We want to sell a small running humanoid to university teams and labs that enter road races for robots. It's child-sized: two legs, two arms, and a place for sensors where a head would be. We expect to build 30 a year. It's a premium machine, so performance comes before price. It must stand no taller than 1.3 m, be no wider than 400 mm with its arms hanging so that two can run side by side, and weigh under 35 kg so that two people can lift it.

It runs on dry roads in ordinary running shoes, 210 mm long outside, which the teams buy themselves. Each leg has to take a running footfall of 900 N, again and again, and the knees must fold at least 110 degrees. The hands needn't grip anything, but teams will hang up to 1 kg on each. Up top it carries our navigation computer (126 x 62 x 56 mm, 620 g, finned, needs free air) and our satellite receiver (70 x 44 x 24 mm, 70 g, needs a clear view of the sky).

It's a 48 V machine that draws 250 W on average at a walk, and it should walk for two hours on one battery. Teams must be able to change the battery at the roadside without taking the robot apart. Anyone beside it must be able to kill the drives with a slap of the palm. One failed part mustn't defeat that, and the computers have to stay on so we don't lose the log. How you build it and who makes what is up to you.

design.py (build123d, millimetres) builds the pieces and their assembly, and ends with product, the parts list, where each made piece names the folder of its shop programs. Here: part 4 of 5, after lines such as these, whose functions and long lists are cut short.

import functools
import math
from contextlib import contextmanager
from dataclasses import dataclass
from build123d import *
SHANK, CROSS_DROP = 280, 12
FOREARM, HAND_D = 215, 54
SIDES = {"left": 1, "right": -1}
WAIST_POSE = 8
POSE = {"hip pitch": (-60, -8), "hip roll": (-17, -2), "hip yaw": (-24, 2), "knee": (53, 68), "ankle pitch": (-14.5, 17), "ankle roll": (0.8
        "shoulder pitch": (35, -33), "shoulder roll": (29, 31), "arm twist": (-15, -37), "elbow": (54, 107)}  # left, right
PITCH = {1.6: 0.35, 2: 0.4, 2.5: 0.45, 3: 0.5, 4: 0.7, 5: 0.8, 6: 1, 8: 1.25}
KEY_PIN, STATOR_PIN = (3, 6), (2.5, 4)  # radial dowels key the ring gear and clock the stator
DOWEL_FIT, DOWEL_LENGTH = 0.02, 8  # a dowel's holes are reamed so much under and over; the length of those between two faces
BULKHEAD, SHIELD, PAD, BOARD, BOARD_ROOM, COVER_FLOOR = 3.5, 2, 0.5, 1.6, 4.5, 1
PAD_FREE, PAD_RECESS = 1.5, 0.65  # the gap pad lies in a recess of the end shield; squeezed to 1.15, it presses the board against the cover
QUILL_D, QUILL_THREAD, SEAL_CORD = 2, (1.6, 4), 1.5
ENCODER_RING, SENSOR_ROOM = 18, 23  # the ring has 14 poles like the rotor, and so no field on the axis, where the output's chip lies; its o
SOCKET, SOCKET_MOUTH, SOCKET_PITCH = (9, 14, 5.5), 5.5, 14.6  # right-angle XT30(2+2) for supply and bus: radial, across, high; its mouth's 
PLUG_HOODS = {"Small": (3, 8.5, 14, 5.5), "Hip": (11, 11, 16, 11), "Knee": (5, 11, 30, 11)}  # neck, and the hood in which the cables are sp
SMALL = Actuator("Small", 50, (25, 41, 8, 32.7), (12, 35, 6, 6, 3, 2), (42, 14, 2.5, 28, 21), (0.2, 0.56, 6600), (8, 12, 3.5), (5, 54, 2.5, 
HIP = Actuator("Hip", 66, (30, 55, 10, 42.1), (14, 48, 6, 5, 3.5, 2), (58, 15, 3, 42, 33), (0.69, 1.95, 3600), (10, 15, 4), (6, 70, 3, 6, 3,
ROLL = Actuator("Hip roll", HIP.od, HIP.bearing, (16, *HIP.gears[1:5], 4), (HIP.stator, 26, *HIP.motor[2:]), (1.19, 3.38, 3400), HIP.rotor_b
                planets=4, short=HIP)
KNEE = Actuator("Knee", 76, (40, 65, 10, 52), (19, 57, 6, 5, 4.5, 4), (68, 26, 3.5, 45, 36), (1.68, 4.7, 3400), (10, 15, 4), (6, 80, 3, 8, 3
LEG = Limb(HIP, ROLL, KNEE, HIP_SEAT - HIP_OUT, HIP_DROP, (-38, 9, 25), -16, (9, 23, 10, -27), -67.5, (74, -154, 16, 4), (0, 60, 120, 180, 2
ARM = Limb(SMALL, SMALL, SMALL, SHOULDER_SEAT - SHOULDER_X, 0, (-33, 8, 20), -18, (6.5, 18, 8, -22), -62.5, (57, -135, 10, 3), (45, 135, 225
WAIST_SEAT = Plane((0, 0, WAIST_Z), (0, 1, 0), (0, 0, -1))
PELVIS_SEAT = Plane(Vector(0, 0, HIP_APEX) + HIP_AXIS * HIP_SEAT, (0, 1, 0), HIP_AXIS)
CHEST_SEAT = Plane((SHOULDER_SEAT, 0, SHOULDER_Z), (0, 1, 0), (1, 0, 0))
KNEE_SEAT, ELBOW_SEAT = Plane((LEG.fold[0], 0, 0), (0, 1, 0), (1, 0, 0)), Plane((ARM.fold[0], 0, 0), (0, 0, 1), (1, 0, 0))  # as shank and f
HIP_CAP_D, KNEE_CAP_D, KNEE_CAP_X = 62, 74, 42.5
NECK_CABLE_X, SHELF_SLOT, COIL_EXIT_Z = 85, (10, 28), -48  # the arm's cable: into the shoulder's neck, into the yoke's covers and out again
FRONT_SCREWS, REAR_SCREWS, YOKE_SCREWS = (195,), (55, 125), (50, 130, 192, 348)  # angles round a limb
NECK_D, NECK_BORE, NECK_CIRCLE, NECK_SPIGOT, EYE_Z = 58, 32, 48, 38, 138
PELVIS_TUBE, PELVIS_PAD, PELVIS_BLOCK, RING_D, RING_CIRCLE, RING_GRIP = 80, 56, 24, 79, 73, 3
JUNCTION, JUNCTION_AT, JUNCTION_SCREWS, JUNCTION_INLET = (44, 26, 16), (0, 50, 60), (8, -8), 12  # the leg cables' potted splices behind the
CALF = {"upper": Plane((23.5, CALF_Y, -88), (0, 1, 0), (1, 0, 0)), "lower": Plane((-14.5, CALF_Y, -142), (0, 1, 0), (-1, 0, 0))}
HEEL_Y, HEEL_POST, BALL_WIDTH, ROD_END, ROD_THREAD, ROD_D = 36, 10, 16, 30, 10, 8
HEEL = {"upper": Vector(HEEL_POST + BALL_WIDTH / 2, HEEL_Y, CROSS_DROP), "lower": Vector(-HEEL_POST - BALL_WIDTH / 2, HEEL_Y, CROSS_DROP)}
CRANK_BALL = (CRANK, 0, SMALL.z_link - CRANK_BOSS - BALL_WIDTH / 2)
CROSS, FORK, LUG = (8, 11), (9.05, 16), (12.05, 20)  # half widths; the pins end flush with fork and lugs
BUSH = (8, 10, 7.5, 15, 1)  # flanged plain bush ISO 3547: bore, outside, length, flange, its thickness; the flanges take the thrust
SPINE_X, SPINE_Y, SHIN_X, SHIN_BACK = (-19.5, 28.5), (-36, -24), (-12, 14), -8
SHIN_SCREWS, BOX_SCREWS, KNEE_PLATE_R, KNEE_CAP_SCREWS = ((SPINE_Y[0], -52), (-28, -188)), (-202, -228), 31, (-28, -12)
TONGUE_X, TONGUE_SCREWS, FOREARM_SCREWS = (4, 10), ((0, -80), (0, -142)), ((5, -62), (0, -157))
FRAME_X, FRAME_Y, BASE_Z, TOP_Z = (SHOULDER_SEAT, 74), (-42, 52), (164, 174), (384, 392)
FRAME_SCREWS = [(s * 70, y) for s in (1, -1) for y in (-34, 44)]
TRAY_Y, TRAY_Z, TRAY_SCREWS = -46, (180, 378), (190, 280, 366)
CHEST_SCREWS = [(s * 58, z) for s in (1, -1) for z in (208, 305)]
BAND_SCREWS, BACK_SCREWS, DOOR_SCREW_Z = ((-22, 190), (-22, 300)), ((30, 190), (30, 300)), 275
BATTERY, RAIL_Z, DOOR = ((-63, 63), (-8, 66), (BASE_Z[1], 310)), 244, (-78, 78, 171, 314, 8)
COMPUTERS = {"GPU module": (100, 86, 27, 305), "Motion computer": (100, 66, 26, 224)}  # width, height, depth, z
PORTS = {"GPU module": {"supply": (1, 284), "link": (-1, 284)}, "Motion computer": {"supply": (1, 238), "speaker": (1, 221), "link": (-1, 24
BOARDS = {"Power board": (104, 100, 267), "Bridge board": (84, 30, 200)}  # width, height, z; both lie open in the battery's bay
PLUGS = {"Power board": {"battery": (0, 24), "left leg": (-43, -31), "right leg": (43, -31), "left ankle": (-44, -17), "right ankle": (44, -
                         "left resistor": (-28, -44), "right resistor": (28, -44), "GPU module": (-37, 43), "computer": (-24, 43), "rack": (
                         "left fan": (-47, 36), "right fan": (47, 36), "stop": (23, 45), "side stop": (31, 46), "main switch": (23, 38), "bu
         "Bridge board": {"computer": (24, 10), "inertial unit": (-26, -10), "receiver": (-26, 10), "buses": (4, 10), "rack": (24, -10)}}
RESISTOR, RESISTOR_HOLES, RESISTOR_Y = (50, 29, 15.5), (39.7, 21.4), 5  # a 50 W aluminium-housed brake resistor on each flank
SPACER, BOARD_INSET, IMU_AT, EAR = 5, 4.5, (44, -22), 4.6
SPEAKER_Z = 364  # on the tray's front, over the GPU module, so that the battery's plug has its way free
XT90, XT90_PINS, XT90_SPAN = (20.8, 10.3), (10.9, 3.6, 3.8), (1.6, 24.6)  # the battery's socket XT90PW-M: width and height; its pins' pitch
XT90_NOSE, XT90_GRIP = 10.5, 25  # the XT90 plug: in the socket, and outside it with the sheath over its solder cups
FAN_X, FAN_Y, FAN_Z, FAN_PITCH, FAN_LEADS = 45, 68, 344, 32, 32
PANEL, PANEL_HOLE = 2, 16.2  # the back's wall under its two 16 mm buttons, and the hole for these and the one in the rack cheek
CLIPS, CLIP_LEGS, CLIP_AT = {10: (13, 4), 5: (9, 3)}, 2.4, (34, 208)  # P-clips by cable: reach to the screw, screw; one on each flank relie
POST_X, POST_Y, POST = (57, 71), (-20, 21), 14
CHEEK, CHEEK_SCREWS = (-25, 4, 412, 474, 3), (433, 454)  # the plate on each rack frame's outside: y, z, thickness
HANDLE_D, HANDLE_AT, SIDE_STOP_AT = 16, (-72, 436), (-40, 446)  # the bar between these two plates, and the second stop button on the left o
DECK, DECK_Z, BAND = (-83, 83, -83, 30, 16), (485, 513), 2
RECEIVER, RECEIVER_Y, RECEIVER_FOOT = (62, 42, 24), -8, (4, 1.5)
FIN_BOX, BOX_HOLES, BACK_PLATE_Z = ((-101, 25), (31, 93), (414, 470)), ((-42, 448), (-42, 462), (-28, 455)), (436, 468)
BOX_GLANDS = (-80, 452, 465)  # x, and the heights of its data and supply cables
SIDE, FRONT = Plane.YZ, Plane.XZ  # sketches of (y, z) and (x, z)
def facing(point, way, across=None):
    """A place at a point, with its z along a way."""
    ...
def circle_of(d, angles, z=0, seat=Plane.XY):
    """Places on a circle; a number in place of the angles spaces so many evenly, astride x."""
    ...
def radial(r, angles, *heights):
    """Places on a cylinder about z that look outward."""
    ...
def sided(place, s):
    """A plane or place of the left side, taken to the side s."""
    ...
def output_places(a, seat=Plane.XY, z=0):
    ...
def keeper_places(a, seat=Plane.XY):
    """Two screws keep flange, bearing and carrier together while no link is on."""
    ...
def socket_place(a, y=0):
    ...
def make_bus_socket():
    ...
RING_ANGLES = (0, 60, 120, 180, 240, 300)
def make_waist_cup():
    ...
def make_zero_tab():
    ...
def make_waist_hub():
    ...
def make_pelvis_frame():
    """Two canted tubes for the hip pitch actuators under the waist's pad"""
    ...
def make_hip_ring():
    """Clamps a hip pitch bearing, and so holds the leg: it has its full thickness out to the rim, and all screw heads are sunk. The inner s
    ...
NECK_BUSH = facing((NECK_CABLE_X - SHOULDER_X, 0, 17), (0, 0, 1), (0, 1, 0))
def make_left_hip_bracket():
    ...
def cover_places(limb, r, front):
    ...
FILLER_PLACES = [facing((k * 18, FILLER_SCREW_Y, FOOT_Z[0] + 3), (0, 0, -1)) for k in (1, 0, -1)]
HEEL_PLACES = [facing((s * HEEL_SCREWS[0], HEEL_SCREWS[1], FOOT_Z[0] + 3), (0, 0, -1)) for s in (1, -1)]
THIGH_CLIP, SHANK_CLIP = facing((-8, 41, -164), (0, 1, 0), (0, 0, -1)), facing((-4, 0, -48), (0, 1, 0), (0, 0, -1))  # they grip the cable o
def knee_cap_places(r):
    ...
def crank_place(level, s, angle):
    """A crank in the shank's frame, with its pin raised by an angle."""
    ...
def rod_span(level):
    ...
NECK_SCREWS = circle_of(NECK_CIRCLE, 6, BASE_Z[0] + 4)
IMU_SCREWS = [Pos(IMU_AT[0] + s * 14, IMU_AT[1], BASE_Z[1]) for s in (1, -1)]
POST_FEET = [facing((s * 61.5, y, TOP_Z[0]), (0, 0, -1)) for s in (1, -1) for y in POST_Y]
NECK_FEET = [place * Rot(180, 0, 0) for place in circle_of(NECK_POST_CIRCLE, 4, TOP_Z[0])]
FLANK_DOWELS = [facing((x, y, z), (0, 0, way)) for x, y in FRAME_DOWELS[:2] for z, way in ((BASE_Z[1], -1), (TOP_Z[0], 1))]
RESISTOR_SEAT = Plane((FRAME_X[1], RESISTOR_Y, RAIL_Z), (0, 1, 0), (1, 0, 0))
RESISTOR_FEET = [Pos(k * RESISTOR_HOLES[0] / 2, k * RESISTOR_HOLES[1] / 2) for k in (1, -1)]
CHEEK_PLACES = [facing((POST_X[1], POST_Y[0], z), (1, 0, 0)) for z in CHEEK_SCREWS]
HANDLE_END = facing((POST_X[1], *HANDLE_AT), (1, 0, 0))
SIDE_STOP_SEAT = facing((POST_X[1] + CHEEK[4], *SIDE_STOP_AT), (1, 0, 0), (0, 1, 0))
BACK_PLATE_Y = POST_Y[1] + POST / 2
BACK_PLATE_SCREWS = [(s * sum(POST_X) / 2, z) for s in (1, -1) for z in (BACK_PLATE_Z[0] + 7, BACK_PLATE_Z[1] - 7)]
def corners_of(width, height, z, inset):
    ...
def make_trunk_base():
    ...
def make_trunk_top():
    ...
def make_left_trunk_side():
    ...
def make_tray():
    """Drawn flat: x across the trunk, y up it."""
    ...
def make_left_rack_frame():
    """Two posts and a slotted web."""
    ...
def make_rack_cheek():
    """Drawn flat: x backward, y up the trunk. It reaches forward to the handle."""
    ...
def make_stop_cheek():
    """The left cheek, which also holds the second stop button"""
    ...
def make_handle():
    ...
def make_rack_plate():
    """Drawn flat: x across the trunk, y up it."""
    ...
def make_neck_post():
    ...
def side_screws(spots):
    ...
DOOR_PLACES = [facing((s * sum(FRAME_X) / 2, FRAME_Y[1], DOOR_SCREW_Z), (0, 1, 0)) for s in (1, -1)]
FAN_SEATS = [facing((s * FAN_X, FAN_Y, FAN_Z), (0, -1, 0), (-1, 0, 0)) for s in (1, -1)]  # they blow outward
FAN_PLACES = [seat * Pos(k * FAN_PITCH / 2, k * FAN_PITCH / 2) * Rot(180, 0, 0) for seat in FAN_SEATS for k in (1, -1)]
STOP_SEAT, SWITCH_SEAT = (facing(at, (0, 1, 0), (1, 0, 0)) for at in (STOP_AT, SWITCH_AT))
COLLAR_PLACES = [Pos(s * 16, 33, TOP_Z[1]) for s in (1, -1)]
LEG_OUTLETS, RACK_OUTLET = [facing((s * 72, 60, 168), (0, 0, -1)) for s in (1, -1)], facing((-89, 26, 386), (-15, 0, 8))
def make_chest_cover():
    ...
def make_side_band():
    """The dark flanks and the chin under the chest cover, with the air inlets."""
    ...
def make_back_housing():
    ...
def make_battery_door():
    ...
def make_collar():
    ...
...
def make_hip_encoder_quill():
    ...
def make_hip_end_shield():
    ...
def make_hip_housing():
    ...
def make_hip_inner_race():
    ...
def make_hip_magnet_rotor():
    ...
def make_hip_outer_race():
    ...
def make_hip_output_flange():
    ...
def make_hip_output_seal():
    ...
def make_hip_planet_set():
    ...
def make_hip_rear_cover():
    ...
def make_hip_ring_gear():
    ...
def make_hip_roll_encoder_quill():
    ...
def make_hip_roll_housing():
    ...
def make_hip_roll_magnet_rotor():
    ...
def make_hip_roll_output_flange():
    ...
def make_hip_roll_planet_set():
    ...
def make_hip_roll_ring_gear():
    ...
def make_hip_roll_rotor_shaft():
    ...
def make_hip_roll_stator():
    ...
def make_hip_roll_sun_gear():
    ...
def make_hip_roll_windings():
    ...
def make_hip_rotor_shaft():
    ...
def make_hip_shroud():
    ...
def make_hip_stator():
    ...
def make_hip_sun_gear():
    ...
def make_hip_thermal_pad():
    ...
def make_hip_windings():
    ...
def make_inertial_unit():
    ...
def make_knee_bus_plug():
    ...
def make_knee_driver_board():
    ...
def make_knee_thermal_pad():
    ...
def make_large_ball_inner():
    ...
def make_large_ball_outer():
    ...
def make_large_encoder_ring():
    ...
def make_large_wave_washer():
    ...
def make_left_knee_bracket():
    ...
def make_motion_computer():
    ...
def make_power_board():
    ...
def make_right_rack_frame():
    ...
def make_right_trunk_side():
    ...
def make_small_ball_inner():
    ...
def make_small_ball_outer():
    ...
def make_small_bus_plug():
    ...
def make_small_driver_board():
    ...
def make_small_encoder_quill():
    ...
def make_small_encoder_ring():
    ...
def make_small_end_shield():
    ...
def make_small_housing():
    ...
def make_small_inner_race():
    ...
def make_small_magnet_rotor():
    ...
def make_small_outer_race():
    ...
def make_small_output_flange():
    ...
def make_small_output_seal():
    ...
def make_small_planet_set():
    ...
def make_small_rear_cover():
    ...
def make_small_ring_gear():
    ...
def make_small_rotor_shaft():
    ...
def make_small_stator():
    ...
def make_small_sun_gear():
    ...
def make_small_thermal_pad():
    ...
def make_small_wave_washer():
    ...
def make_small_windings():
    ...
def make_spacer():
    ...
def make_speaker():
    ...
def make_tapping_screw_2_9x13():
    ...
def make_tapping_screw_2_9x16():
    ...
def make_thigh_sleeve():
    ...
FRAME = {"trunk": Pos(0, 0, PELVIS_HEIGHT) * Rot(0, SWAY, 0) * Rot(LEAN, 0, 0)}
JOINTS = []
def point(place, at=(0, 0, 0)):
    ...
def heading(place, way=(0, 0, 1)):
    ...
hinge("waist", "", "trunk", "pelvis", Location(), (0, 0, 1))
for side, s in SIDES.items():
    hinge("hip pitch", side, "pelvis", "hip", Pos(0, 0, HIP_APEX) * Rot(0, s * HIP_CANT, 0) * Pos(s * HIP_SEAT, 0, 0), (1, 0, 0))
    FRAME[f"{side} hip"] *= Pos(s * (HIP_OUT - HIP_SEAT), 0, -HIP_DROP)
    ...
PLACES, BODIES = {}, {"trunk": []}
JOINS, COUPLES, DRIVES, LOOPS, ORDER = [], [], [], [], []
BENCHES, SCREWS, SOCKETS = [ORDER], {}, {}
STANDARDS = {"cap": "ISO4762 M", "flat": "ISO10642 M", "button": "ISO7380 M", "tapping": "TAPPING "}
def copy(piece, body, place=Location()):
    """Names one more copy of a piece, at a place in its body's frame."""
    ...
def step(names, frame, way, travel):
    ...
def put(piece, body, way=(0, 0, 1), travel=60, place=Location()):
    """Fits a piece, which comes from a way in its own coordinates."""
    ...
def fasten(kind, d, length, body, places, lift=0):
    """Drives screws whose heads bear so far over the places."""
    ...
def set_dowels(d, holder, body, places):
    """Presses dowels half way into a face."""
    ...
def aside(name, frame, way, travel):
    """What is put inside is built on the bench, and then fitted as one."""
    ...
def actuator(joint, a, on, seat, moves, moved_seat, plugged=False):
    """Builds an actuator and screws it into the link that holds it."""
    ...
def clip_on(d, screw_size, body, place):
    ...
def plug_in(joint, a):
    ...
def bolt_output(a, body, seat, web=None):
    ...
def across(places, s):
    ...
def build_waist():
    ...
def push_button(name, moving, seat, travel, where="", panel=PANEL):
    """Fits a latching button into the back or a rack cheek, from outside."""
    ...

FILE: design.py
def build_trunk():
    behind = lambda x, y, z: facing((x, y, z), (0, 1, 0), (-1, 0, 0))
    before = lambda x, y, z: facing((x, y, z), (0, -1, 0), (1, 0, 0))
    put("Trunk base", "trunk")
    fasten("cap", 4, 10, "trunk", NECK_SCREWS)
    put("Inertial unit", "trunk", place=Pos(*IMU_AT, BASE_Z[1]))
    fasten("cap", 3, 8, "trunk", IMU_SCREWS, EAR)
    for side, s in SIDES.items():
        with aside(f"{side} flank", FRAME["trunk"], (0, 0, 1), 30):
            set_dowels(3, put(f"{side.capitalize()} trunk side", "trunk"), "trunk", across(FLANK_DOWELS, s))
            seat = sided(RESISTOR_SEAT, s).location
            put("Brake resistor", "trunk", place=seat)
            fasten("cap", 3, 8, "trunk", [seat * foot for foot in RESISTOR_FEET], 2)
            clip_on(10, ("button", 4, 8), "trunk", facing((s * FRAME_X[1], *CLIP_AT), (s, 0, 0), (0, 0, 1)))
            actuator(f"{side} shoulder pitch", SMALL, "trunk", sided(CHEST_SEAT, s), f"{side} shoulder", sided(ARM.pitch, s))
            plug_in(f"{side} shoulder pitch", SMALL)
    fasten("button", 4, 16, "trunk", [facing((x, y, BASE_Z[0]), (0, 0, -1)) for x, y in FRAME_SCREWS])
    with aside("electronics", FRAME["trunk"], (0, -1, 0), 40):
        put("Tray", "trunk", place=before(0, FRAME_Y[0], 0))
        for name, (w, h, _, z) in COMPUTERS.items():
            put(name, "trunk", place=before(0, TRAY_Y, z))
            fasten("cap", 3, 10, "trunk", [behind(x, FRAME_Y[0], v) for x, v in corners_of(w, h, z, 4)])
        for name, (w, h, z) in BOARDS.items():
            feet = [behind(x, FRAME_Y[0], v) for x, v in corners_of(w, h, z, BOARD_INSET)]
            step([copy("Spacer", "trunk", place) for place in feet], FRAME["trunk"], (0, 1, 0), 20)
            if name == "Power board":
                with aside("power board", FRAME["trunk"], (0, 1, 0), 60):
                    pcb = put(name, "trunk", place=board_seat(name))
                    JOINS.append([put("Battery socket", "trunk", travel=12, place=BATTERY_INLET), pcb, "solder"])
            else:
                put(name, "trunk", place=board_seat(name))
            fasten("cap", 3, 10, "trunk", feet, SPACER + BOARD)
        put("Speaker", "trunk", place=before(0, TRAY_Y, SPEAKER_Z))
        fasten("cap", 3, 8, "trunk", [before(x, TRAY_Y, SPEAKER_Z) for x in (24, -24)], EAR)
    fasten("cap", 3, 10, "trunk", [before(s * sum(FRAME_X) / 2, TRAY_Y, z) for s in (1, -1) for z in TRAY_SCREWS])
    with aside("rack", FRAME["trunk"], (0, 0, 1), 30):
        put("Trunk top", "trunk")
        for piece in ("Left rack frame", "Right rack frame", "Neck post"):
            put(piece, "trunk")
        fasten("cap", 4, 16, "trunk", POST_FEET)
        fasten("cap", 3, 16, "trunk", NECK_FEET)
    fasten("button", 4, 16, "trunk", [Pos(x, y, TOP_Z[1]) for x, y in FRAME_SCREWS])
    JOINS.append([put("Battery plug", "trunk", (0, 1, 0), 2 * XT90_NOSE, BATTERY_INLET), "Battery socket-1", "press"])
    put("Side band", "trunk", (0, -1, 0), 120)
    fasten("cap", 3, 10, "trunk", side_screws(BAND_SCREWS), 3)
    put("Chest cover", "trunk", (0, -1, 0), 120)
    fasten("tapping", 2.9, 13, "trunk", [behind(x, FRAME_Y[0], z) for x, z in CHEST_SCREWS])
    with aside("back", FRAME["trunk"], (0, 1, 0), 100):
        put("Back housing", "trunk")
        for seat in FAN_SEATS:
            step([copy(f"Fan {word}", "trunk", seat) for word in ("frame", "rotor", "leads")], FRAME["trunk"] * seat, (0, 0, 1), 60)
        fasten("tapping", 2.9, 16, "trunk", [place * Rot(180, 0, 0) for place in FAN_PLACES], 10)
        put("Rack grommet", "trunk", travel=12, place=RACK_OUTLET)
        push_button("Main switch", "button", SWITCH_SEAT, 2.5)
        push_button("Stop button", "head", STOP_SEAT, 4)
        put("Stop button contacts", "trunk", (0, 0, -1), 30, STOP_SEAT)
    fasten("cap", 3, 10, "trunk", side_screws(BACK_SCREWS), 3)
    put("Battery", "trunk", (0, 1, 0), 110)
    put("Battery door", "trunk", (0, 1, 0))
    fasten("cap", 3, 8, "trunk", DOOR_PLACES, 3)
    put("Collar", "trunk", travel=120)
    fasten("cap", 3, 8, "trunk", COLLAR_PLACES, 3)
    for s in (1, -1):
        put("Stop cheek" if s > 0 else "Rack cheek", "trunk", (0, 0, s), 20, SIDE.offset(s * POST_X[1] - CHEEK[4] * (s < 0)).location)
        fasten("cap", 4, 10, "trunk", across(CHEEK_PLACES, s), CHEEK[4])
        if s > 0:
            put("Handle", "trunk", (0, 0, -1), 60, facing((0, *HANDLE_AT), (1, 0, 0)))
        fasten("cap", 4, 10, "trunk", across([HANDLE_END], s), CHEEK[4])
    push_button("Stop button", "head", SIDE_STOP_SEAT, 4, "side", CHEEK[4])
    put("Stop button contacts", "trunk", (0, 0, -1), 30, SIDE_STOP_SEAT)
    put("Rack plate", "trunk", (0, 0, -1), place=before(0, BACK_PLATE_Y + 3, 0))
    fasten("flat", 3, 8, "trunk", [behind(x, BACK_PLATE_Y + 2.9, z) for x, z in BACK_PLATE_SCREWS])
    put("Navigation computer", "trunk", (0, 1, 0))
    fasten("cap", 3, 8, "trunk", [before(x, BACK_PLATE_Y, z) for x, z in BOX_HOLES])
    with aside("deck", FRAME["trunk"], (0, 0, 1), 30):
        deck = put("Deck", "trunk")
        put("Receiver", "trunk", place=Pos(0, RECEIVER_Y, DECK_Z[1]))
        fasten("cap", 3, 8, "trunk", RECEIVER_PLACES)
    fasten("cap", 4, 12, "trunk", DECK_PLACES, 4)
    ORDER.append({"put": [copy("Headband", "trunk")], "in_place": "tied"})
    JOINS.append(["Headband-1", deck, "tie"])


def build_pelvis():
    put("Pelvis frame", "pelvis", (0, 0, -1))
    bolt_output(HIP, "pelvis", WAIST_SEAT, 9)
    for side, s in SIDES.items():
        seat = sided(PELVIS_SEAT, s)
        with aside(f"{side} hip drive", FRAME["pelvis"] * seat.location, (0, 0, 1), 70):
            put("Hip ring", "pelvis", place=seat.location)
            actuator(f"{side} hip pitch", HIP, "pelvis", seat, f"{side} hip", sided(LEG.pitch, s))
        fasten("cap", 3, 8, "pelvis", circle_of(RING_CIRCLE, RING_ANGLES, RING_GRIP, seat))
        plug_in(f"{side} hip pitch", HIP)
    put("Pelvis rear cover", "pelvis", (0, 1, 0), 80)
    fasten("cap", 3, 8, "pelvis", PELVIS_PLACES, 3)
    put("Pelvis front cover", "pelvis", (0, -1, 0), 80)
    fasten("tapping", 2.9, 13, "pelvis", PELVIS_TIE_PLACES)
    put("Cable junction", "pelvis", place=JUNCTION_SEAT)
    fasten("tapping", 2.9, 13, "pelvis", JUNCTION_PLACES, EAR)

def build_limb(side, limb, links, joints, words, build_lower):
    """A leg or arm, from its pitch bracket down."""
    s, Side, a = SIDES[side], side.capitalize(), limb.size
    root, fork, upper, lower = (f"{side} {link}" for link in links)
    roll, twist, fold = (f"{side} {joint}" for joint in joints)
    top, tube_name = words
    if limb is LEG:
        put(f"{Side} hip bracket", root, (s, 0, 0))
    else:
        with aside(f"{root} bracket", FRAME[root], (s, 0, 0), 60):
            bracket = put(f"{Side} shoulder bracket", root)
            JOINS.append([put("Grommet", root, travel=9, place=sided(NECK_BUSH, s).location), bracket, "press"])
    bolt_output(a, root, sided(limb.pitch, s))
    seat = sided(limb.shroud_seat, s).location
    put(f"{top} shroud", root, (0, 0, -1), 60, seat)
    fasten("cap", 3, 8, root, [seat * Pos(limb.tab_r, 0, -3) * Rot(180, 0, 0)])
    actuator(roll, limb.roll_size, root, sided(limb.roll_seat, s), fork, limb.roll, plugged=True)
    with aside(f"{upper} and below", FRAME[fork], (0, -1, 0), 90):
        put(f"{tube_name} sleeve", upper)
        actuator(twist, a, upper, limb.twist, fork, limb.twist)
        with aside(f"{fold} bracket", FRAME[upper], (0, 0, -1), 30):
            put(f"{Side} {joints[2]} bracket", upper)
            actuator(fold, limb.fold_size, upper, sided(limb.hinge, s), lower, sided(KNEE_SEAT if limb is LEG else ELBOW_SEAT, s))
            plug_in(fold, limb.fold_size)
        fasten("flat", limb.sleeve[3], 10, upper, radial(limb.sleeve_r - 0.3, limb.plug_angles, limb.plug_screw_z))
        for word, way in (("front", -1), ("rear", 1)):
            put(f"{Side} {tube_name.lower()} {word} cover", upper, (0, way, 0))
            fasten("flat", 3, 6, upper, across(cover_places(limb, limb.cover_screw_r, way < 0), s))
        plug_in(twist, a)
        if limb is LEG:
            clip_on(5, ("tapping", 2.9, 13), upper, sided(THIGH_CLIP, s).location)
        put(f"{top} yoke", fork)
        bolt_output(a, fork, limb.twist, limb.yoke[2] - 1)
        build_lower(side)
    bolt_output(limb.roll_size, fork, limb.roll)
    for word, way in (("front", -1), ("rear", 1)):
        put(f"{top} yoke {word} cover", fork, (0, way, 0), 45)
    fasten("flat", 3, 6, fork, radial(limb.cover_screw_r, YOKE_SCREWS, limb.yoke_screw_z))


def build_forearm(side):
    s, Side, body = SIDES[side], side.capitalize(), f"{side} forearm"
    put(f"{Side} forearm bracket", body, (s, 0, 0))
    bolt_output(SMALL, body, sided(ELBOW_SEAT, s))
    put(f"{Side} forearm outer shell", body, (s, 0, 0))
    fasten("tapping", 2.9, 16, body, [facing((s * TONGUE_X[0], y, z), (-s, 0, 0)) for y, z in TONGUE_SCREWS])
    put("Hand nut", body, (-s, 0, 0), 30, Pos(0, 0, WRIST_Z + 6))
    put(f"{Side} forearm inner shell", body, (-s, 0, 0))
    fasten("cap", 3, 8, body, across(FOREARM_TIES[:1], s))
    fasten("tapping", 2.9, 13, body, across(FOREARM_TIES[1:], s))
    put("Hand ball", body, (0, 0, -1), 20, Pos(0, 0, -FOREARM))


def ankle_linkage(side, level):
    """Turns a crank until its rod reaches the heel, and hangs the rod on it."""
    s, shank, crank, rod = SIDES[side], FRAME[f"{side} shank"], f"{side} {level} crank", f"{side} {level} rod"
    heel = (FRAME[f"{side} foot"] * Pos(s * HEEL[level].X, HEEL_Y, CROSS_DROP)).position
    low, high = -60, 60
    while high - low > 1e-7:
        angle = (low + high) / 2
        pin = (shank * crank_place(level, s, angle) * Pos(CRANK_BALL)).position
        low, high = (low, angle) if (pin - heel).length > rod_span(level) else (angle, high)
    FRAME[crank] = shank * crank_place(level, s, angle)
    along, eye = (pin - heel).normalized(), Vector(heading(shank, (1, 0, 0)))
    FRAME[rod] = facing((pin + heel) / 2, along, eye - along * eye.dot(along))
    JOINTS.append({"name": crank, "type": "hinge", "on": f"{side} shank", "moves": crank, "at": point(FRAME[crank]), "axis": list(eye)})
    JOINTS.append({"name": rod, "type": "ball", "on": crank, "moves": rod, "at": list(pin), "axis": list(along)})
    LOOPS.append({"between": [rod, f"{side} foot"], "type": "ball", "at": list(heel), "axis": list(eye)})


def ankle_bushes(holder, body, middle, way, cheek):
    """Presses a bush into each cheek from between the two, up to its flange."""
    for k in (1, -1):
        place = facing(Vector(middle) + Vector(way) * k * (cheek - BUSH[4]), Vector(way) * k)
        JOINS.append([put("Ankle bush", body, (0, 0, -1), BUSH[2], place), holder, "press"])


def build_shank(side):
    s, Side = SIDES[side], side.capitalize()
    shank, cross, foot = (f"{side} {link}" for link in ("shank", "ankle cross", "foot"))
    with aside(shank, FRAME[shank], (s, 0, 0), 80):
        bone = put(f"{Side} shank", shank)
        for level, seat in CALF.items():
            ankle_linkage(side, level)
            crank = f"{side} {level} crank"
            actuator(crank, SMALL, shank, sided(seat, s), crank, Plane.XY)
            plug_in(crank, SMALL)
            put("Ankle crank", crank)
            bolt_output(SMALL, crank, Plane.XY)
        put(f"{Side} shin cover", shank, (0, -1, 0))
        fasten("tapping", 2.9, 16, shank, [facing((s * 2, y + 8, z), (0, 1, 0)) for y, z in SHIN_SCREWS])
        box = put(f"{Side} calf box", shank, (0, 1, 0))
        JOINS.append([put("Bus terminator", shank, travel=20, place=sided(TERMINATOR, s).location), box, "glue"])
        fasten("cap", 3, 8, shank, [facing((0, SHIN_BACK + 3, z), (0, 1, 0)) for z in BOX_SCREWS])
        clip_on(5, ("cap", 3, 8), shank, sided(SHANK_CLIP, s).location)
        ankle_bushes(bone, shank, (0, 0, -SHANK), (1, 0, 0), FORK[0])
        with aside(foot, FRAME[shank], (0, 0, -1), 40):
            plate = put("Foot", foot)
            ankle_bushes(plate, foot, (0, 0, 0), (0, 1, 0), LUG[0])
            spider = put("Ankle cross", cross)
            JOINS.append([put("Dowel 8x40", cross, place=facing((0, LUG[1], -CROSS_DROP), (0, -1, 0)), travel=70), spider, "press"])
            put("Shoe filler", foot)
            fasten("tapping", 2.9, 13, foot, FILLER_PLACES)
        JOINS.append([put("Dowel 8x32", cross, place=facing((-FORK[1], 0, 0), (1, 0, 0))), spider, "press"])
        for level, piece in (("lower", "Short tie rod"), ("upper", "Long tie rod")):
            rod, crank, out = f"{side} {level} rod", f"{side} {level} crank", math.copysign(1, s * HEEL[level].X)
            balls = {1: (crank, Pos(CRANK_BALL) * Rot(180, 0, 0)), -1: (foot, facing((s * HEEL[level].X, HEEL_Y, CROSS_DROP), (out, 0, 0)))}
            with aside(rod, FRAME[shank], (0, 1, 0), 40):
                put(piece, rod)
                for end, ball in balls.items():
                    put("Lock nut", rod, place=facing((0, 0, end * (rod_span(level) / 2 - ROD_END - 3)), (0, 0, end)))
                    step([copy("Rod end", rod, facing((0, 0, end * rod_span(level) / 2), (1, 0, 0), (0, 0, end))), copy("Rod end ball", *ball)], FRAME[rod], (0, 0, end), 20)
            for body, place in balls.values():
                fasten("button", 6, 25, body, [place], BALL_WIDTH / 2)
        put("Heel filler", foot, (0, 1, 0), 70)
        fasten("tapping", 2.9, 13, foot, HEEL_PLACES)
        put("Shoe sole", foot, (0, 0, -1))
        BENCHES[-1].append({"put": [copy("Shoe upper", foot)], "in_place": "tied"})  # the shoe is pulled over the foot whole, and laced; here in two steps
    bolt_output(KNEE, shank, sided(KNEE_SEAT, s))
    put(f"{Side} knee cap", shank, (s, 0, 0))
    fasten("flat", 3, 10, shank, across(knee_cap_places(KNEE_CAP_D / 2 - 0.5), s))


def build_robot():
    build_waist()
    build_trunk()
    build_pelvis()
    for side in SIDES:
        build_limb(side, LEG, ("hip", "hip yoke", "thigh", "shank"), ("hip roll", "hip yaw", "knee"), ("Hip", "Thigh"), build_shank)
    for side in SIDES:
        build_limb(side, ARM, ("shoulder", "arm yoke", "upper arm", "forearm"), ("shoulder roll", "arm twist", "elbow"), ("Shoulder", "Upper arm"), build_forearm)


def copies(piece, shape):
    return [place * shape for place in PLACES[piece]]


# ================================================================ materials and bought parts
SILVER, DARK, BLACK, BRIGHT = "#c9cbcd paint", "#2b2c2f paint", "#1d1d1f anodised", "aluminium"


def made(material, finish, *names):
    return {name: {"folder": name.lower().replace(" ", "_"), "material": material, "finish": finish} for name in names}


def handed(*names):
    return [f"{side} {name}" for name in names for side in ("Left", "Right")]


def bought(what, material, finish, grams, *threads):
    return {"bought": what, "material": material, "finish": finish, "grams": grams, **({"threads": list(threads)} if threads else {})}


def thread(d, place, start, end, male=False):
    return {"male": male, "d": d, "pitch": PITCH.get(d, 1), "from": point(place, (0, 0, start)), "to": point(place, (0, 0, end))}


def actuator_pieces(a, grams):
    motor = f"frameless torque motor {a.stator} x {a.stack}, bore {a.hub}, {a.torque[0]} N m, 48 V, with thermistor"
    gears = f"two-stage planetary reducer set {a.gear_d} mm, {a.ratio}:1"  # motor and gears are bought to the maker's sizes
    parts = [("stator", motor, "laminated silicon steel", "steel"), ("windings", motor, "copper, potted", "copper"), ("magnet rotor", motor, "steel ring with neodymium magnets", "nickel"),
             ("ring gear", gears, "nitrided steel, ground", "ground steel"), ("sun gear", gears, "case-hardened steel", "ground steel"), ("planet set", gears, "case-hardened steel", "ground steel")]
    holes = [thread(a.screw, place, a.z_hub, a.z_race - 2) for place in output_places(a)] + [thread(2, place, -4, -9.5) for place in keeper_places(a)]
    stem = Pos(0, 0, a.z_race - 2.5)
    holes.append(thread(QUILL_THREAD[0], stem, 0, QUILL_THREAD[1] + 1))
    return {**{f"{a.name} {name}": bought(*rest, g, *holes * (name == "planet set")) for (name, *rest), g in zip(parts, grams)},
            f"{a.name} encoder quill": bought(f"output encoder magnet 4 x 2 on a threaded stem of {stem.position.Z - a.z_magnets:g}", "stainless steel, neodymium", "nickel", 1.5, thread(QUILL_THREAD[0], stem, 0, QUILL_THREAD[1], True)),
            f"Dowel {a.dowel}x14": {"bought": f"ISO2338 {a.dowel}x14"},
            **made("aluminium 7075-T6", BLACK, f"{a.name} housing"), **made("aluminium 7075-T6", BRIGHT, f"{a.name} output flange"), **made("stainless steel 303", "steel", f"{a.name} rotor shaft")}


def base_pieces(a, grams):
    """What the actuators of one diameter share."""
    rollers = f"sealed crossed roller bearing {a.bore} x {a.race} x {a.width}"
    return {**{f"{a.name} {name} race": bought(rollers, "bearing steel", "ground steel", g) for name, g in zip(("outer", "inner"), grams)},
            f"{a.name} output seal": {"bought": f"ORING {a.flange_d - 2}x{SEAL_CORD}", "material": "rubber NBR"},
            f"{a.name} thermal pad": bought(f"thermal gap pad {a.board_d - 1} x {PAD_FREE}, 30 Shore 00, 3 W/m K", "silicone", "grey rubber", grams[-1]), **made("FR4", "green", f"{a.name} driver board"),
            f"{a.name} bus plug": bought(f"{'twin ' * (a.sockets > 1)}cable plug XT30(2+2)-F with a moulded hood {PLUG_HOODS[a.name][2]} wide", "PA6, gilt brass", "black plastic", 4 * a.sockets),
            **made("aluminium 6061-T6", BRIGHT, f"{a.name} end shield"), **made("aluminium 6061-T6", BLACK, f"{a.name} rear cover")}


def shared_pieces(name, a):
    """What the hip and knee sizes share, and the same for the small size."""
    balls = f"shielded ball bearing {a.journal} x {a.seat} x {a.seat_width}, clearance C3"
    return {f"{name} ball outer": bought(balls, "bearing steel", "ground steel", 0.8), f"{name} ball inner": bought(balls, "bearing steel", "ground steel", 0.6),
            f"{name} wave washer": bought(f"bearing preload wave spring washer {a.seat}", "spring steel", "blackened steel", 0.1),
            f"{name} encoder ring": bought(f"rotor encoder ring magnet {ENCODER_RING} x {a.journal} x 1.5, 14 poles", "neodymium", "nickel", 2)}


def all_pieces():
    shoe, rod_end = "running shoe, 210 long", "female rod end M6, bore 6, high misalignment 35 degrees"
    fan = "axial fan 40 x 40 x 10, 12 V 2 W, 17 m3/h"
    stop, switch = "emergency stop button 16 mm, 30 mm head, twist release, 2 NC", "panel push button 16 mm, latching, flush, 3 A"
    return {
        **actuator_pieces(SMALL, (80, 16, 21, 21, 2, 58)), **actuator_pieces(HIP, (150, 35, 49, 42, 4, 128)), **actuator_pieces(ROLL, (260, 52, 86, 48, 4, 152)), **actuator_pieces(KNEE, (390, 80, 98, 83, 6, 245)),
        **base_pieces(SMALL, (29, 21, 3)), **base_pieces(HIP, (71, 49, 8)), **base_pieces(KNEE, (93, 67, 12)),
        **shared_pieces("Small", SMALL), **shared_pieces("Large", HIP),
        **made("aluminium 7075-T6", BLACK, "Waist cup", "Waist hub", "Ankle crank", "Foot", *handed("shoulder bracket")),
        **made("aluminium 7075-T6", BRIGHT, "Pelvis frame", "Hip ring", "Hip yoke", "Shoulder yoke", "Thigh sleeve", "Upper arm sleeve", *handed("hip bracket", "knee bracket", "elbow bracket", "shank", "forearm bracket")),
        **made("aluminium 6061-T6", BRIGHT, "Trunk base", "Trunk top", "Neck post", "Handle", *handed("trunk side", "rack frame")),
        **made("aluminium 5052-H32", BRIGHT, "Tray", "Rack cheek", "Stop cheek"), **made("aluminium 5052-H32", BLACK, "Rack plate", "Zero tab"),
        **made("alloy steel 42CrMo4", "zinc steel", "Ankle cross"), **made("stainless steel 303", "steel", "Long tie rod", "Short tie rod"), **made("FR4", "green", *BOARDS),
        **made("PA12", SILVER, "Chest cover", "Deck", "Pelvis front cover", "Pelvis rear cover", "Hip shroud", "Hip yoke front cover", "Hip yoke rear cover", "Shoulder yoke front cover", "Shoulder yoke rear cover",
               *handed("thigh front cover", "thigh rear cover", "upper arm front cover", "upper arm rear cover", "shin cover", "knee cap", "forearm outer shell", "forearm inner shell")),
        **made("PA12", DARK, "Side band", "Back housing", "Battery door", *handed("calf box")), **made("PA12", "#4a4c50 paint", "Collar", "Shoulder shroud"), **made("PA12", "dark grey plastic", "Shoe filler", "Heel filler"),
        **{name: {"bought": f"{STANDARDS[kind]}{d}x{length}"} for name, (kind, d, length) in SCREWS.items()},
        **made("bearing steel 100Cr6", "ground steel", "Dowel 8x32", "Dowel 8x40"),
        **{"Dowel %gx%g" % size: {"bought": "ISO2338 %gx%g" % size} for size in (KEY_PIN, STATOR_PIN, (2.5, DOWEL_LENGTH), (3, DOWEL_LENGTH))},
        "Lock nut": {"bought": "ISO4035 M6"}, "Hand nut": {"bought": "ISO4032 M8"}, "Spacer": bought("aluminium round spacer M3 x 5, plain, outside 6", "aluminium", BRIGHT, 0.3),
        "Ankle bush": bought("flanged plain bush 8 x 10 x 7.5, flange 15, PTFE-lined, dry running", "bronze with a PTFE lining", "bronze", 2.3),
        "Rod end": bought(rod_end, "zinc steel", "zinc steel", 13, thread(6, facing((0, 0, 0), (-1, 0, 0)), ROD_END, ROD_END - 12)), "Rod end ball": bought(rod_end, "bearing steel", "chrome", 11),
        "Bus socket": bought("keyed board socket XT30PW(2+2)-M, 15 A, 30 A peak", "PA6, gilt brass", "black plastic", 2),
        "Battery socket": bought("keyed board socket XT90PW-M, 45 A, 90 A peak", "PA6, gilt brass", "yellow plastic", 8),
        "Battery plug": bought("cable plug XT90H-F with its sheath, 45 A, 90 A peak", "PA6, gilt brass", "yellow plastic", 8),
        "Cable junction": bought("potted cable junction with two crimped Y splices, 60 V, 40 A each", "PA6, copper, resin", "black plastic", 32),
        "Brake resistor": bought("aluminium-housed wirewound resistor 4.7 ohm, size HS50", "aluminium case", "#b8963e anodised", 32),
        "Grommet": bought("split rubber cable bush with a bead, for a cable of 4 in a hole of 9", "rubber", "black rubber", 0.5), "Bus terminator": bought("CAN bus terminating resistor plug 120 ohm", "nickel-plated brass", "nickel", 3),
        "Shoe upper": bought(shoe, "fabric", "#1c1c1e fabric", 70), "Shoe sole": bought(shoe, "foam", "#6fd9b8 rubber", 120),
        "Hand ball": bought("rubber ball buffer 54 with M8 stud", "rubber", "black rubber", 115, thread(8, Pos(0, 0, WRIST_Z + FOREARM), 0, 16, True)),
        "Headband": bought("knotted head band of cotton webbing 32 x 850", "cotton webbing", "#e5352b fabric", 14),
        "Lifting eye": bought("eye bolt M4", "steel", "blackened steel", 7, thread(4, Location(), 0, -8, True)),
        "Battery": bought("lithium-ion battery pack 13S3P 48 V 10.5 Ah of high-rate cells, 60 A, 100 A peak, with protection board and thermistor", "cells in a PC-ABS case", "black plastic", 2500),
        **{name: bought(what, "aluminium heat sink on a board", BLACK, grams, *[thread(3, Pos(at), 0, 8) for at in corners_of(*COMPUTERS[name][:2], 0, 4)])
           for name, what, grams in (("GPU module", "GPU computer module 12 V 40 W with heat sink and fan", 480), ("Motion computer", "single-board computer 12 V 28 W with heat sink, fan and radio", 340))},
        "Navigation computer": bought("fanless box computer 12 V 15 W", "aluminium case", BLACK, 620, *[thread(3, facing((x, FIN_BOX[1][0], z), (0, 1, 0)), 0, 7) for x, z in BOX_HOLES]),
        "Receiver": bought("satellite navigation receiver 5 V 1 W", "ABS", "#303134 plastic", 70, *[thread(3, Pos(x, -12), 0, 7) for x in (26, -26)]),
        "Inertial unit": bought("nine-axis inertial sensor module 5 V", "aluminium case", BLACK, 14), "Speaker": bought("boxed speaker 4 ohm 3 W", "ABS", "black plastic", 16),
        "Fan frame": bought(fan, "pbt, glass-filled", "black plastic", 9.9), "Fan rotor": bought(fan, "pbt, glass-filled", "dark grey plastic", 6.8), "Fan leads": bought(fan, "copper wire in pvc", "red plastic", 0.2),
        "Stop button body": bought(stop, "PA6", "black plastic", 5, thread(16, Location(), -0.5, -9.5, True)), "Stop button head": bought(stop, "PA6", "red plastic", 6),
        "Stop button nut": bought(stop, "PA6", "grey plastic", 1.5, thread(16, Location(), -PANEL, -PANEL - 4)), "Stop button contacts": bought(stop, "PA6", "grey plastic", 5),
        "Main switch body": bought(switch, "stainless steel 304", "stainless steel", 13.7, thread(16, Location(), 0, -15, True)), "Main switch button": bought(switch, "stainless steel 304", "stainless steel", 2.3),
        "Main switch nut": bought(switch, "nickel brass", "nickel", 2.4, thread(16, Location(), -PANEL, -PANEL - 3)),
        "Rack grommet": {**bought("rubber grommet for a 14 mm hole, 14 x 10, 1.5 mm panel", "rubber", "black rubber", 1.06), "flexible": True},
        **{f"Cable clip {d}": {**bought(f"nylon P-clip {d} mm, 10 wide, M{size}, black", "PA6", "black plastic", d / 10), "flexible": True} for d, (_, size) in CLIPS.items()},
    }


# ================================================================ cables and gait
def cable(d, *stations, finish="black rubber"):
    """A cable through stations (body, point, point, ...), each in its body's frame."""
    spots = [(body, Vector(point(FRAME[body], at))) for body, *points in stations for at in points]
    ways = [(spots[min(k + 1, len(spots) - 1)][1] - spots[max(k - 1, 0)][1]).normalized() for k in range(len(spots))]
    return {"d": d, "finish": finish, "through": [[body, list(at), list(way)] for (body, at), way in zip(spots, ways)]}


def leads(d, *points):
    """A red and a black wire side by side in the trunk."""
    return [cable(d, ("trunk", *[(x + s * d / 2, y, z) for x, y, z in points]), finish=f"{colour} plastic") for s, colour in ((-1, "red"), (1, "black"))]


def hood(a, seat):
    """Where the cables meet in an actuator's plug."""
    neck, length, _, height = PLUG_HOODS[a.base.name]
    return point(seat.location * socket_place(a), (SOCKET[0] / 2 + neck + length / 2, 0, SOCKET[2] - height / 2))


def port(name, use):
    """A computer's port, and the end of the angled plug in it."""
    s, z = PORTS[name][use]
    return (s * COMPUTERS[name][0] / 2, TRAY_Y - 6.5, z), (s * 59, TRAY_Y + 3, z)


def plug(name, board="Power board"):
    x, y = PLUGS[board][name]
    return -x, FRAME_Y[0] + SPACER + BOARD, BOARDS[board][2] + y


# The free loops over the joints, as they lie in the stride. Left and right are cut to one length, with which they bend to three diameters or more over the joint's whole range, at waist and knee to three and a half.
SLACK = {
    "waist": {  # 280 from the trunk's outlet to the junction; it bows backward
        "left": {"trunk": [(76, 76, 142), (82, 100, 123), (84, 126, 107), (75, 150, 89)], "pelvis": [(76, 154, 72), (48, 150, 59), (26, 130, 56), (15, 101, 58)]},
        "right": {"trunk": [(73, 78, 144), (73, 106, 130), (69, 136, 121), (57, 161, 109)], "pelvis": [(14, 175, 89), (0, 159, 68), (1, 130, 58), (8, 100, 58)]}},
    "hip pitch": {  # 265 from the junction to the roll actuator's plug
        "left": {"pelvis": [(51, 60, 66), (80, 63, 64), (108, 70, 57), (130, 77, 41), (142, 83, 17), (142, 85, -13)], "hip": [(16, 36, 99), (7, 50, 74)]},
        "right": {"pelvis": [(47, 68, 65), (62, 93, 58), (62, 119, 42), (55, 137, 19), (54, 136, -10), (66, 119, -29)], "hip": [(-27, 98, 34), (-9, 76, 42)]}},
    "hip roll and yaw": {  # 215 from plug to plug, behind the thigh
        "left": {"hip": [(12, 68, 32), (37, 69, 16)], "hip yoke": [(55, 56, -13), (55, 43, -41)], "thigh": [(23, 50, -68), (8, 47, -96)]},
        "right": {"hip": [(-3, 71, 30), (-16, 87, 7)], "hip yoke": [(-26, 88, -13), (-22, 73, -40)], "thigh": [(-8, 58, -66), (-3, 51, -96)]}},
    "knee": {  # 165 between the clips, 40 more than the way round the straight knee; it folds sideways in the hollow of the knee
        "left": {"thigh": [(18, 45, -165), (37, 45, -171), (53, 46, -185), (60, 47, -204)], "shank": [(55, 22, -33), (41, 11, -42), (22, 5, -47)]},
        "right": {"thigh": [(18, 45, -164), (38, 45, -168), (55, 47, -179), (63, 49, -198)], "shank": [(57, 20, -39), (42, 9, -45), (22, 4, -48)]}},
    "shoulder pitch": {  # 135 in a loose wrap over the shoulder's neck, which tightens as the arm swings back
        "left": {"trunk": [(87, 36, 322), (86, 31, 336), (84, 30, 351), (82, 27, 365), (80, 20, 378), (81, 7, 386), (82, -7, 384), (84, -15, 372)]},
        "right": {"trunk": [(86, 33, 317), (85, 23, 327), (79, 26, 340), (76, 39, 347), (80, 49, 357), (87, 47, 371), (88, 33, 376), (86, 19, 370)]}},
}


def limb_cables(side):
    s = SIDES[side]
    on = lambda link, *points: (link if link in FRAME else f"{side} {link}", *[(s * x, y, z) for x, y, z in points])
    slack = lambda name: [on(link, *points) for link, points in SLACK[name][side].items()]
    tap = [(48, 56, 54), (78, 54, 50), (96, 58, 30), (76, 76, 9)] if s > 0 else [(48, 61, 52), (76, 68, 45), (90, 76, 25), (70, 86, 9)]
    fan = point(FAN_SEATS[0], (0, -FAN_LEADS, 0.6))
    coil = [point(Pos(0, 7, -40 - k) * Rot(0, 0, -45 * k), (18, 0, 0)) for k in range(5)]
    near, far = (point(RESISTOR_SEAT.location, (k * 35, 0, RESISTOR[2] / 2)) for k in (-1, 1))
    return [
        cable(10, on("trunk", plug("left leg"), (48, -20, 226), (68, -14, 214), (80, 10, 209), (80.2, *CLIP_AT), (78.5, 52, 202), (74, 57, 186), point(LEG_OUTLETS[0])), *slack("waist"),
              on("pelvis", point(JUNCTION_SEAT, (-JUNCTION_INLET, 0, JUNCTION[2] + 4)))),
        cable(8, on("pelvis", (22, 58, 66)), *slack("hip pitch"), on("hip", hood(ROLL, LEG.roll_seat))),
        cable(7, on("pelvis", (22, 58, 54), *tap, (38, 92, 7), (17, 72, 7), hood(HIP, PELVIS_SEAT))),
        cable(8, on("hip", hood(ROLL, LEG.roll_seat)), *slack("hip roll and yaw"), on("thigh", hood(HIP, LEG.twist))),
        cable(8, on("thigh", hood(HIP, LEG.twist), (-16, 44, -137), (-31, 39, -151), (-42, 37, -169), hood(KNEE, LEG.hinge))),
        cable(5, on("thigh", hood(KNEE, LEG.hinge), (-37, 43, -174), (-25, 44.5, -166), *[point(THIGH_CLIP, (0, v, 3.7)) for v in (-5, 5)]), *slack("knee"),
              on("shank", *[point(SHANK_CLIP, (0, v, 3.7)) for v in (-5, 5)], (-23, 12, -51), (-26, 28, -66), hood(SMALL, CALF["upper"]))),
        cable(5, on("shank", hood(SMALL, CALF["upper"]), (-18, 27, -103), (-6, 18, -115), (12, 17, -115), (29, 22, -120), hood(SMALL, CALF["lower"]))),
        cable(3, on("shank", hood(SMALL, CALF["lower"]), (34, 31, -154), (30, 22, -172), (22, 6, -185), point(TERMINATOR, (0, 0, 3)))),
        cable(4, on("trunk", plug("left arm"), (40, -22, 292), (18, -16, 313), (9, 8, 317), (17, 30, 324), hood(SMALL, CHEST_SEAT))),
        cable(4, on("trunk", hood(SMALL, CHEST_SEAT), (27, 35, 340), (42, 46, 326), (60, 56, 317), (74, 57, 313), (84, 47, 312)), *slack("shoulder pitch"),
              on("shoulder", *[point(NECK_BUSH, (0, 0, z)) for z in (2, -4)], (-47, 0, 3), (-39, 3, -3), (-31, 10, -2), (-30, 20, 0), hood(SMALL, ARM.roll_seat))),
        cable(4, on("shoulder", hood(SMALL, ARM.roll_seat), (-25, 31, -14), (-12, 31.5, -23), (2, 31.5, -25.5)), on("arm yoke", (6, 28, -30), (13, 22, -37), *coil, (-11, 20, -46), (-1, 28, -47), (0, 37, COIL_EXIT_Z), (0, 43, -60)),
              on("upper arm", (-8, 40, -84), (-2, 45, -104), (0, 39, -116), hood(SMALL, ARM.twist))),
        cable(4, on("upper arm", hood(SMALL, ARM.twist), (0, 23, -122.3), (0, 9, -127), (-6, 2, -139), (-18, -2, -142.5), hood(SMALL, ARM.hinge))),
        *leads(1.2, *on("trunk", plug("left fan"), (40, -26, 308), (10, -20, 320), (10, -2, 345), (14, 24, 374), (36, 46, 379), (FAN_X, 62, 380), fan)[1:]),
        cable(2, on("trunk", plug("left resistor"), (40, -24, 221), (68, -19, 219), (80, -25, 222), (82, -35, 235), near), finish="red plastic"),
        cable(2, on("trunk", plug("left resistor"), (40, -22, 224), (55, -20, 252), (63, -11, 268), (77, 4, 269), (81, 30, 264), (82, 43, 254), far), finish="black plastic"),
    ]

def all_cables():
    trunk = lambda d, *points, **more: cable(d, ("trunk", *points), **more)
    bridge = lambda name: plug(name, "Bridge board")
    rack = [(-56, -31, 356), (-50, -14, 376), (-50, 20, 376), (-62, 56, 372), (-79, 52, 370), (-80, 33, 379), *[point(RACK_OUTLET, (0, 0, z)) for z in (-4, 4)]]
    data, supply = ((BOX_GLANDS[0], FIN_BOX[1][0] - 6, z) for z in BOX_GLANDS[1:])
    return [
        *limb_cables("left"), *limb_cables("right"),
        trunk(5, plug("waist"), (0, -19, 212), (0, -13, 182), (0, -7, 156), (0, 12, EYE_Z + 1), (0, 32, EYE_Z), (0, 46, 127), hood(HIP, WAIST_SEAT)),
        trunk(7, bridge("rack"), (-34, -16, 200), (-57, -14, 246), (-59, -27, 300), *rack, (-96, 25, 399), (-91, 18, 414), (-83, 12, 438), data),
        trunk(2.5, plug("rack"), (-42, -26, 316), (-48, -32, 336), *rack, (-93, 24, 398), (-83, 22, 410), (-76, 14, 444), supply, finish="red plastic"),
        *leads(5.5, (0, BATTERY[1][1] + 7, BATTERY[2][1] - 4), (0, 65, 317), (0, 48, 321), (0, 28, 322), (0, 12, 334), (0, 4, 354), (0, -13, 364), (0, -28, 355),
               point(BATTERY_INLET, (0, XT90_SPAN[1] + XT90_GRIP, XT90[1] / 2))),
        *[trunk(1.5, point(STOP_SEAT, (i * 4.4, k * 6.65, -34)), (i - 8.5, 22, 338 + 2 * k), (i - 10, 0, 331 + k), (i - 14, -20, 319 - k), point(Pos(plug("stop")), (2.5 * i + 1.25 * k, 0, 0))) for i in (1, -1) for k in (1, -1)],
        *[trunk(1.5, point(SWITCH_SEAT, (2 + 2 * k, 0, -33)), (k - 8, 18, 368), (k - 10, -14, 338), (k - 18, -20, 312), point(Pos(plug("main switch")), (2 * k, 0, 0))) for k in (1, -1)],
        trunk(3, point(SIDE_STOP_SEAT, (0, 0, -28)), (36, -40, 446), (20, -36, 453), (4, -25, 464), (-3, -12, 461), (-6, -4, 446), (-6.5, -3, 430), (-6.5, -3, 392), (-10, -6, 372), (-20, -18, 350), (-29, -27, 328),
              plug("side stop")),  # four cores, down through the neck post
        trunk(3, (0, 0, DECK_Z[1]), (0, 0, 440), (0, 0, 386), (20, -22, 374), (54, -31, 350), (58, -28, 300), (56, -14, 246), (34, -20, 214), bridge("receiver")),
        trunk(2.5, (*IMU_AT, BASE_Z[1] + 10), (38, -22, 193), (28, -27, 192), bridge("inertial unit")),
        trunk(3.5, *port("GPU module", "supply"), (58, -28, 290), (46, -19, 304), plug("GPU module")),
        trunk(3.5, *port("Motion computer", "supply"), (58, -28, 246), (36, -16, 290), (25, -20, 306), plug("computer")),
        trunk(3, *port("Motion computer", "bridge"), (-57, -32, 214), (-36, -25, 209), bridge("computer")),
        trunk(3, bridge("buses"), (-5, -25, 212), (-13, -25, 220), plug("buses")),
        trunk(3, port("GPU module", "link")[0], (-66, TRAY_Y - 6.5, 274), (-66, TRAY_Y - 6.5, 250), port("Motion computer", "link")[0]),
        *leads(1.2, port("Motion computer", "speaker")[0], (62, -54, 224), (67, -55, 245), (67, -55, 305), (60, -54, 345), (42, -53, 354), (20, -53, SPEAKER_Z - 9)),
    ]


# The running stride as (waist, angles left and right): from the left heel's strike over the stance to the push off. The other step is its mirror image.
STRIDE = [(WAIST_POSE, POSE),
          (3, {"hip pitch": (-58, -28), "hip roll": (-13, -5), "hip yaw": (-19, -9), "knee": (73, 98), "ankle pitch": (-27, 8), "ankle roll": (4, 0),
               "shoulder pitch": (16, -16), "shoulder roll": (25, 26), "arm twist": (-20, -31), "elbow": (70, 95)}),
          (-3, {"hip pitch": (-26, -66), "hip roll": (-5, -18), "hip yaw": (-8, -25), "knee": (62, 100), "ankle pitch": (-34, -10), "ankle roll": (-4, 6),
                "shoulder pitch": (-16, 16), "shoulder roll": (26, 25), "arm twist": (-31, -20), "elbow": (95, 70)})]


def running():
    moves = []
    for swap in (0, 1):
        for waist, pose in STRIDE:
            turns = {f"{side} {kind}": angles[k ^ swap] - POSE[kind][k] for kind, angles in pose.items() for k, side in enumerate(SIDES)}
            moves.append({"move": {"waist": waist * (-1) ** swap - WAIST_POSE, **turns}, "seconds": 0.5, "steady": True})
    return (moves[1:] + moves[:1]) * 2


if __name__ == "__main__":
    build_robot()
    assembly = Compound(children=[
        *copies("Waist cup", make_waist_cup()),  # Waist cup
        *copies("Hip housing", make_hip_housing()),  # Hip housing
        *copies("Large ball outer", make_large_ball_outer()),  # Large ball outer
        *copies("Large ball inner", make_large_ball_inner()),  # Large ball inner
        *copies("Hip rotor shaft", make_hip_rotor_shaft()),  # Hip rotor shaft
        *copies("Hip stator", make_hip_stator()),  # Hip stator
        *copies("Hip windings", make_hip_windings()),  # Hip windings
        *copies("Hip magnet rotor", make_hip_magnet_rotor()),  # Hip magnet rotor
        *copies("Large wave washer", make_large_wave_washer()),  # Large wave washer
        *copies("Hip end shield", make_hip_end_shield()),  # Hip end shield
        *copies("Large encoder ring", make_large_encoder_ring()),  # Large encoder ring
        *copies("Hip ring gear", make_hip_ring_gear()),  # Hip ring gear
        *copies("Hip sun gear", make_hip_sun_gear()),  # Hip sun gear
        *copies("Hip planet set", make_hip_planet_set()),  # Hip planet set
        *copies("Dowel 2.5x4", make_dowel_2_5x4()),  # Dowel 2.5x4
        *copies("Dowel 2.5x8", make_dowel_2_5x8()),  # Dowel 2.5x8
        *copies("Dowel 3x6", make_dowel_3x6()),  # Dowel 3x6
        *copies("Dowel 3x8", make_dowel_3x8()),  # Dowel 3x8
        *copies("Hip outer race", make_hip_outer_race()),  # Hip outer race
        *copies("Hip inner race", make_hip_inner_race()),  # Hip inner race
        *copies("Hip output flange", make_hip_output_flange()),  # Hip output flange
        *copies("Dowel 3x14", make_dowel_3x14()),  # Dowel 3x14
        *copies("Hip output seal", make_hip_output_seal()),  # Hip output seal
        *copies("Hip encoder quill", make_hip_encoder_quill()),  # Hip encoder quill
        *copies("Hip thermal pad", make_hip_thermal_pad()),  # Hip thermal pad
        *copies("Knee thermal pad", make_knee_thermal_pad()),  # Knee thermal pad
        *copies("Hip driver board", make_hip_driver_board()),  # Hip driver board
        *copies("Knee driver board", make_knee_driver_board()),  # Knee driver board
        *copies("Bus socket", make_bus_socket()),  # Bus socket
        *copies("Small bus plug", make_small_bus_plug()),  # Small bus plug
        *copies("Hip bus plug", make_hip_bus_plug()),  # Hip bus plug
        *copies("Knee bus plug", make_knee_bus_plug()),  # Knee bus plug
        *copies("Hip rear cover", make_hip_rear_cover()),  # Hip rear cover
        *copies("Cap screw M2x8", make_cap_screw_m2x8()),  # Cap screw M2x8
        *copies("Cap screw M3x8", make_cap_screw_m3x8()),  # Cap screw M3x8
        *copies("Zero tab", make_zero_tab()),  # Zero tab
        *copies("Cap screw M3x5", make_cap_screw_m3x5()),  # Cap screw M3x5
        *copies("Waist hub", make_waist_hub()),  # Waist hub
        *copies("Cap screw M3x12", make_cap_screw_m3x12()),  # Cap screw M3x12
        *copies("Lifting eye", make_lifting_eye()),  # Lifting eye
        *copies("Trunk base", make_trunk_base()),  # Trunk base
        *copies("Cap screw M4x10", make_cap_screw_m4x10()),  # Cap screw M4x10
        *copies("Inertial unit", make_inertial_unit()),  # Inertial unit
        *copies("Left trunk side", make_left_trunk_side()),  # Left trunk side
        *copies("Small housing", make_small_housing()),  # Small housing
        *copies("Small ball outer", make_small_ball_outer()),  # Small ball outer
        *copies("Small ball inner", make_small_ball_inner()),  # Small ball inner
        *copies("Small rotor shaft", make_small_rotor_shaft()),  # Small rotor shaft
        *copies("Small stator", make_small_stator()),  # Small stator
        *copies("Small windings", make_small_windings()),  # Small windings
        *copies("Small magnet rotor", make_small_magnet_rotor()),  # Small magnet rotor
        *copies("Small wave washer", make_small_wave_washer()),  # Small wave washer
        *copies("Small end shield", make_small_end_shield()),  # Small end shield
        *copies("Small encoder ring", make_small_encoder_ring()),  # Small encoder ring
        *copies("Small ring gear", make_small_ring_gear()),  # Small ring gear
        *copies("Small sun gear", make_small_sun_gear()),  # Small sun gear
        *copies("Small planet set", make_small_planet_set()),  # Small planet set
        *copies("Small outer race", make_small_outer_race()),  # Small outer race
        *copies("Small inner race", make_small_inner_race()),  # Small inner race
        *copies("Small output flange", make_small_output_flange()),  # Small output flange
        *copies("Dowel 2x14", make_dowel_2x14()),  # Dowel 2x14
        *copies("Small output seal", make_small_output_seal()),  # Small output seal
        *copies("Small encoder quill", make_small_encoder_quill()),  # Small encoder quill
        *copies("Small thermal pad", make_small_thermal_pad()),  # Small thermal pad
        *copies("Small driver board", make_small_driver_board()),  # Small driver board
        *copies("Small rear cover", make_small_rear_cover()),  # Small rear cover
        *copies("Cap screw M2.5x8", make_cap_screw_m2_5x8()),  # Cap screw M2.5x8
        *copies("Right trunk side", make_right_trunk_side()),  # Right trunk side
        *copies("Button screw M4x16", make_button_screw_m4x16()),  # Button screw M4x16
        *copies("Brake resistor", make_brake_resistor()),  # Brake resistor
        *copies("Cable junction", make_cable_junction()),  # Cable junction
        *copies("Cable clip 10", make_cable_clip_10()),  # Cable clip 10
        *copies("Cable clip 5", make_cable_clip_5()),  # Cable clip 5
        *copies("Button screw M4x8", make_button_screw_m4x8()),  # Button screw M4x8
        *copies("Tray", make_tray()),  # Tray
        *copies("GPU module", make_gpu_module()),  # GPU module
        *copies("Cap screw M3x10", make_cap_screw_m3x10()),  # Cap screw M3x10
        *copies("Motion computer", make_motion_computer()),  # Motion computer
        *copies("Spacer", make_spacer()),  # Spacer
        *copies("Power board", make_power_board()),  # Power board
        *copies("Battery socket", make_battery_socket()),  # Battery socket
        *copies("Battery plug", make_battery_plug()),  # Battery plug
        *copies("Bridge board", make_bridge_board()),  # Bridge board
        *copies("Speaker", make_speaker()),  # Speaker
        *copies("Trunk top", make_trunk_top()),  # Trunk top
        *copies("Left rack frame", make_left_rack_frame()),  # Left rack frame
        *copies("Right rack frame", make_right_rack_frame()),  # Right rack frame
        *copies("Neck post", make_neck_post()),  # Neck post
        *copies("Cap screw M4x16", make_cap_screw_m4x16()),  # Cap screw M4x16
        *copies("Cap screw M3x16", make_cap_screw_m3x16()),  # Cap screw M3x16
        *copies("Side band", make_side_band()),  # Side band
        *copies("Chest cover", make_chest_cover()),  # Chest cover
        *copies("Tapping screw 2.9x13", make_tapping_screw_2_9x13()),  # Tapping screw 2.9x13
        *copies("Back housing", make_back_housing()),  # Back housing
        *copies("Fan frame", make_fan_frame()),  # Fan frame
        *copies("Fan rotor", make_fan_rotor()),  # Fan rotor
        *copies("Fan leads", make_fan_leads()),  # Fan leads
        *copies("Tapping screw 2.9x16", make_tapping_screw_2_9x16()),  # Tapping screw 2.9x16
        *copies("Rack grommet", make_rack_grommet()),  # Rack grommet
        *copies("Main switch body", make_main_switch_body()),  # Main switch body
        *copies("Main switch button", make_main_switch_button()),  # Main switch button
        *copies("Main switch nut", make_main_switch_nut()),  # Main switch nut
        *copies("Stop button body", make_stop_button_body()),  # Stop button body
        *copies("Stop button head", make_stop_button_head()),  # Stop button head
        *copies("Stop button nut", make_stop_button_nut()),  # Stop button nut
        *copies("Stop button contacts", make_stop_button_contacts()),  # Stop button contacts
        *copies("Battery", make_battery()),  # Battery
        *copies("Battery door", make_battery_door()),  # Battery door
        *copies("Collar", make_collar()),  # Collar
        *copies("Stop cheek", make_stop_cheek()),  # Stop cheek
        *copies("Handle", make_handle()),  # Handle
        *copies("Rack cheek", make_rack_cheek()),  # Rack cheek
        *copies("Rack plate", make_rack_plate()),  # Rack plate
        *copies("Flat screw M3x8", make_flat_screw_m3x8()),  # Flat screw M3x8
        *copies("Navigation computer", make_navigation_computer()),  # Navigation computer
        *copies("Deck", make_deck()),  # Deck
        *copies("Receiver", make_receiver()),  # Receiver
        *copies("Cap screw M4x12", make_cap_screw_m4x12()),  # Cap screw M4x12
        *copies("Headband", make_headband()),  # Headband
        *copies("Pelvis frame", make_pelvis_frame()),  # Pelvis frame
        *copies("Cap screw M4x25", make_cap_screw_m4x25()),  # Cap screw M4x25
        *copies("Hip ring", make_hip_ring()),  # Hip ring
        *copies("Pelvis rear cover", make_pelvis_rear_cover()),  # Pelvis rear cover
        *copies("Pelvis front cover", make_pelvis_front_cover()),  # Pelvis front cover
        *copies("Left hip bracket", make_left_hip_bracket()),  # Left hip bracket
        *copies("Cap screw M4x20", make_cap_screw_m4x20()),  # Cap screw M4x20
        *copies("Hip shroud", make_hip_shroud()),  # Hip shroud
        *copies("Hip roll housing", make_hip_roll_housing()),  # Hip roll housing
        *copies("Hip roll rotor shaft", make_hip_roll_rotor_shaft()),  # Hip roll rotor shaft
        *copies("Hip roll stator", make_hip_roll_stator()),  # Hip roll stator
        *copies("Hip roll windings", make_hip_roll_windings()),  # Hip roll windings
        *copies("Hip roll magnet rotor", make_hip_roll_magnet_rotor()),  # Hip roll magnet rotor
        *copies("Hip roll ring gear", make_hip_roll_ring_gear()),  # Hip roll ring gear
        *copies("Hip roll sun gear", make_hip_roll_sun_gear()),  # Hip roll sun gear
        *copies("Hip roll planet set", make_hip_roll_planet_set()),  # Hip roll planet set
        *copies("Hip roll output flange", make_hip_roll_output_flange()),  # Hip roll output flange
        *copies("Hip roll encoder quill", make_hip_roll_encoder_quill()),  # Hip roll encoder quill
        *copies("Thigh sleeve", make_thigh_sleeve()),  # Thigh sleeve
        *copies("Left knee bracket", make_left_knee_bracket()),  # Left knee bracket
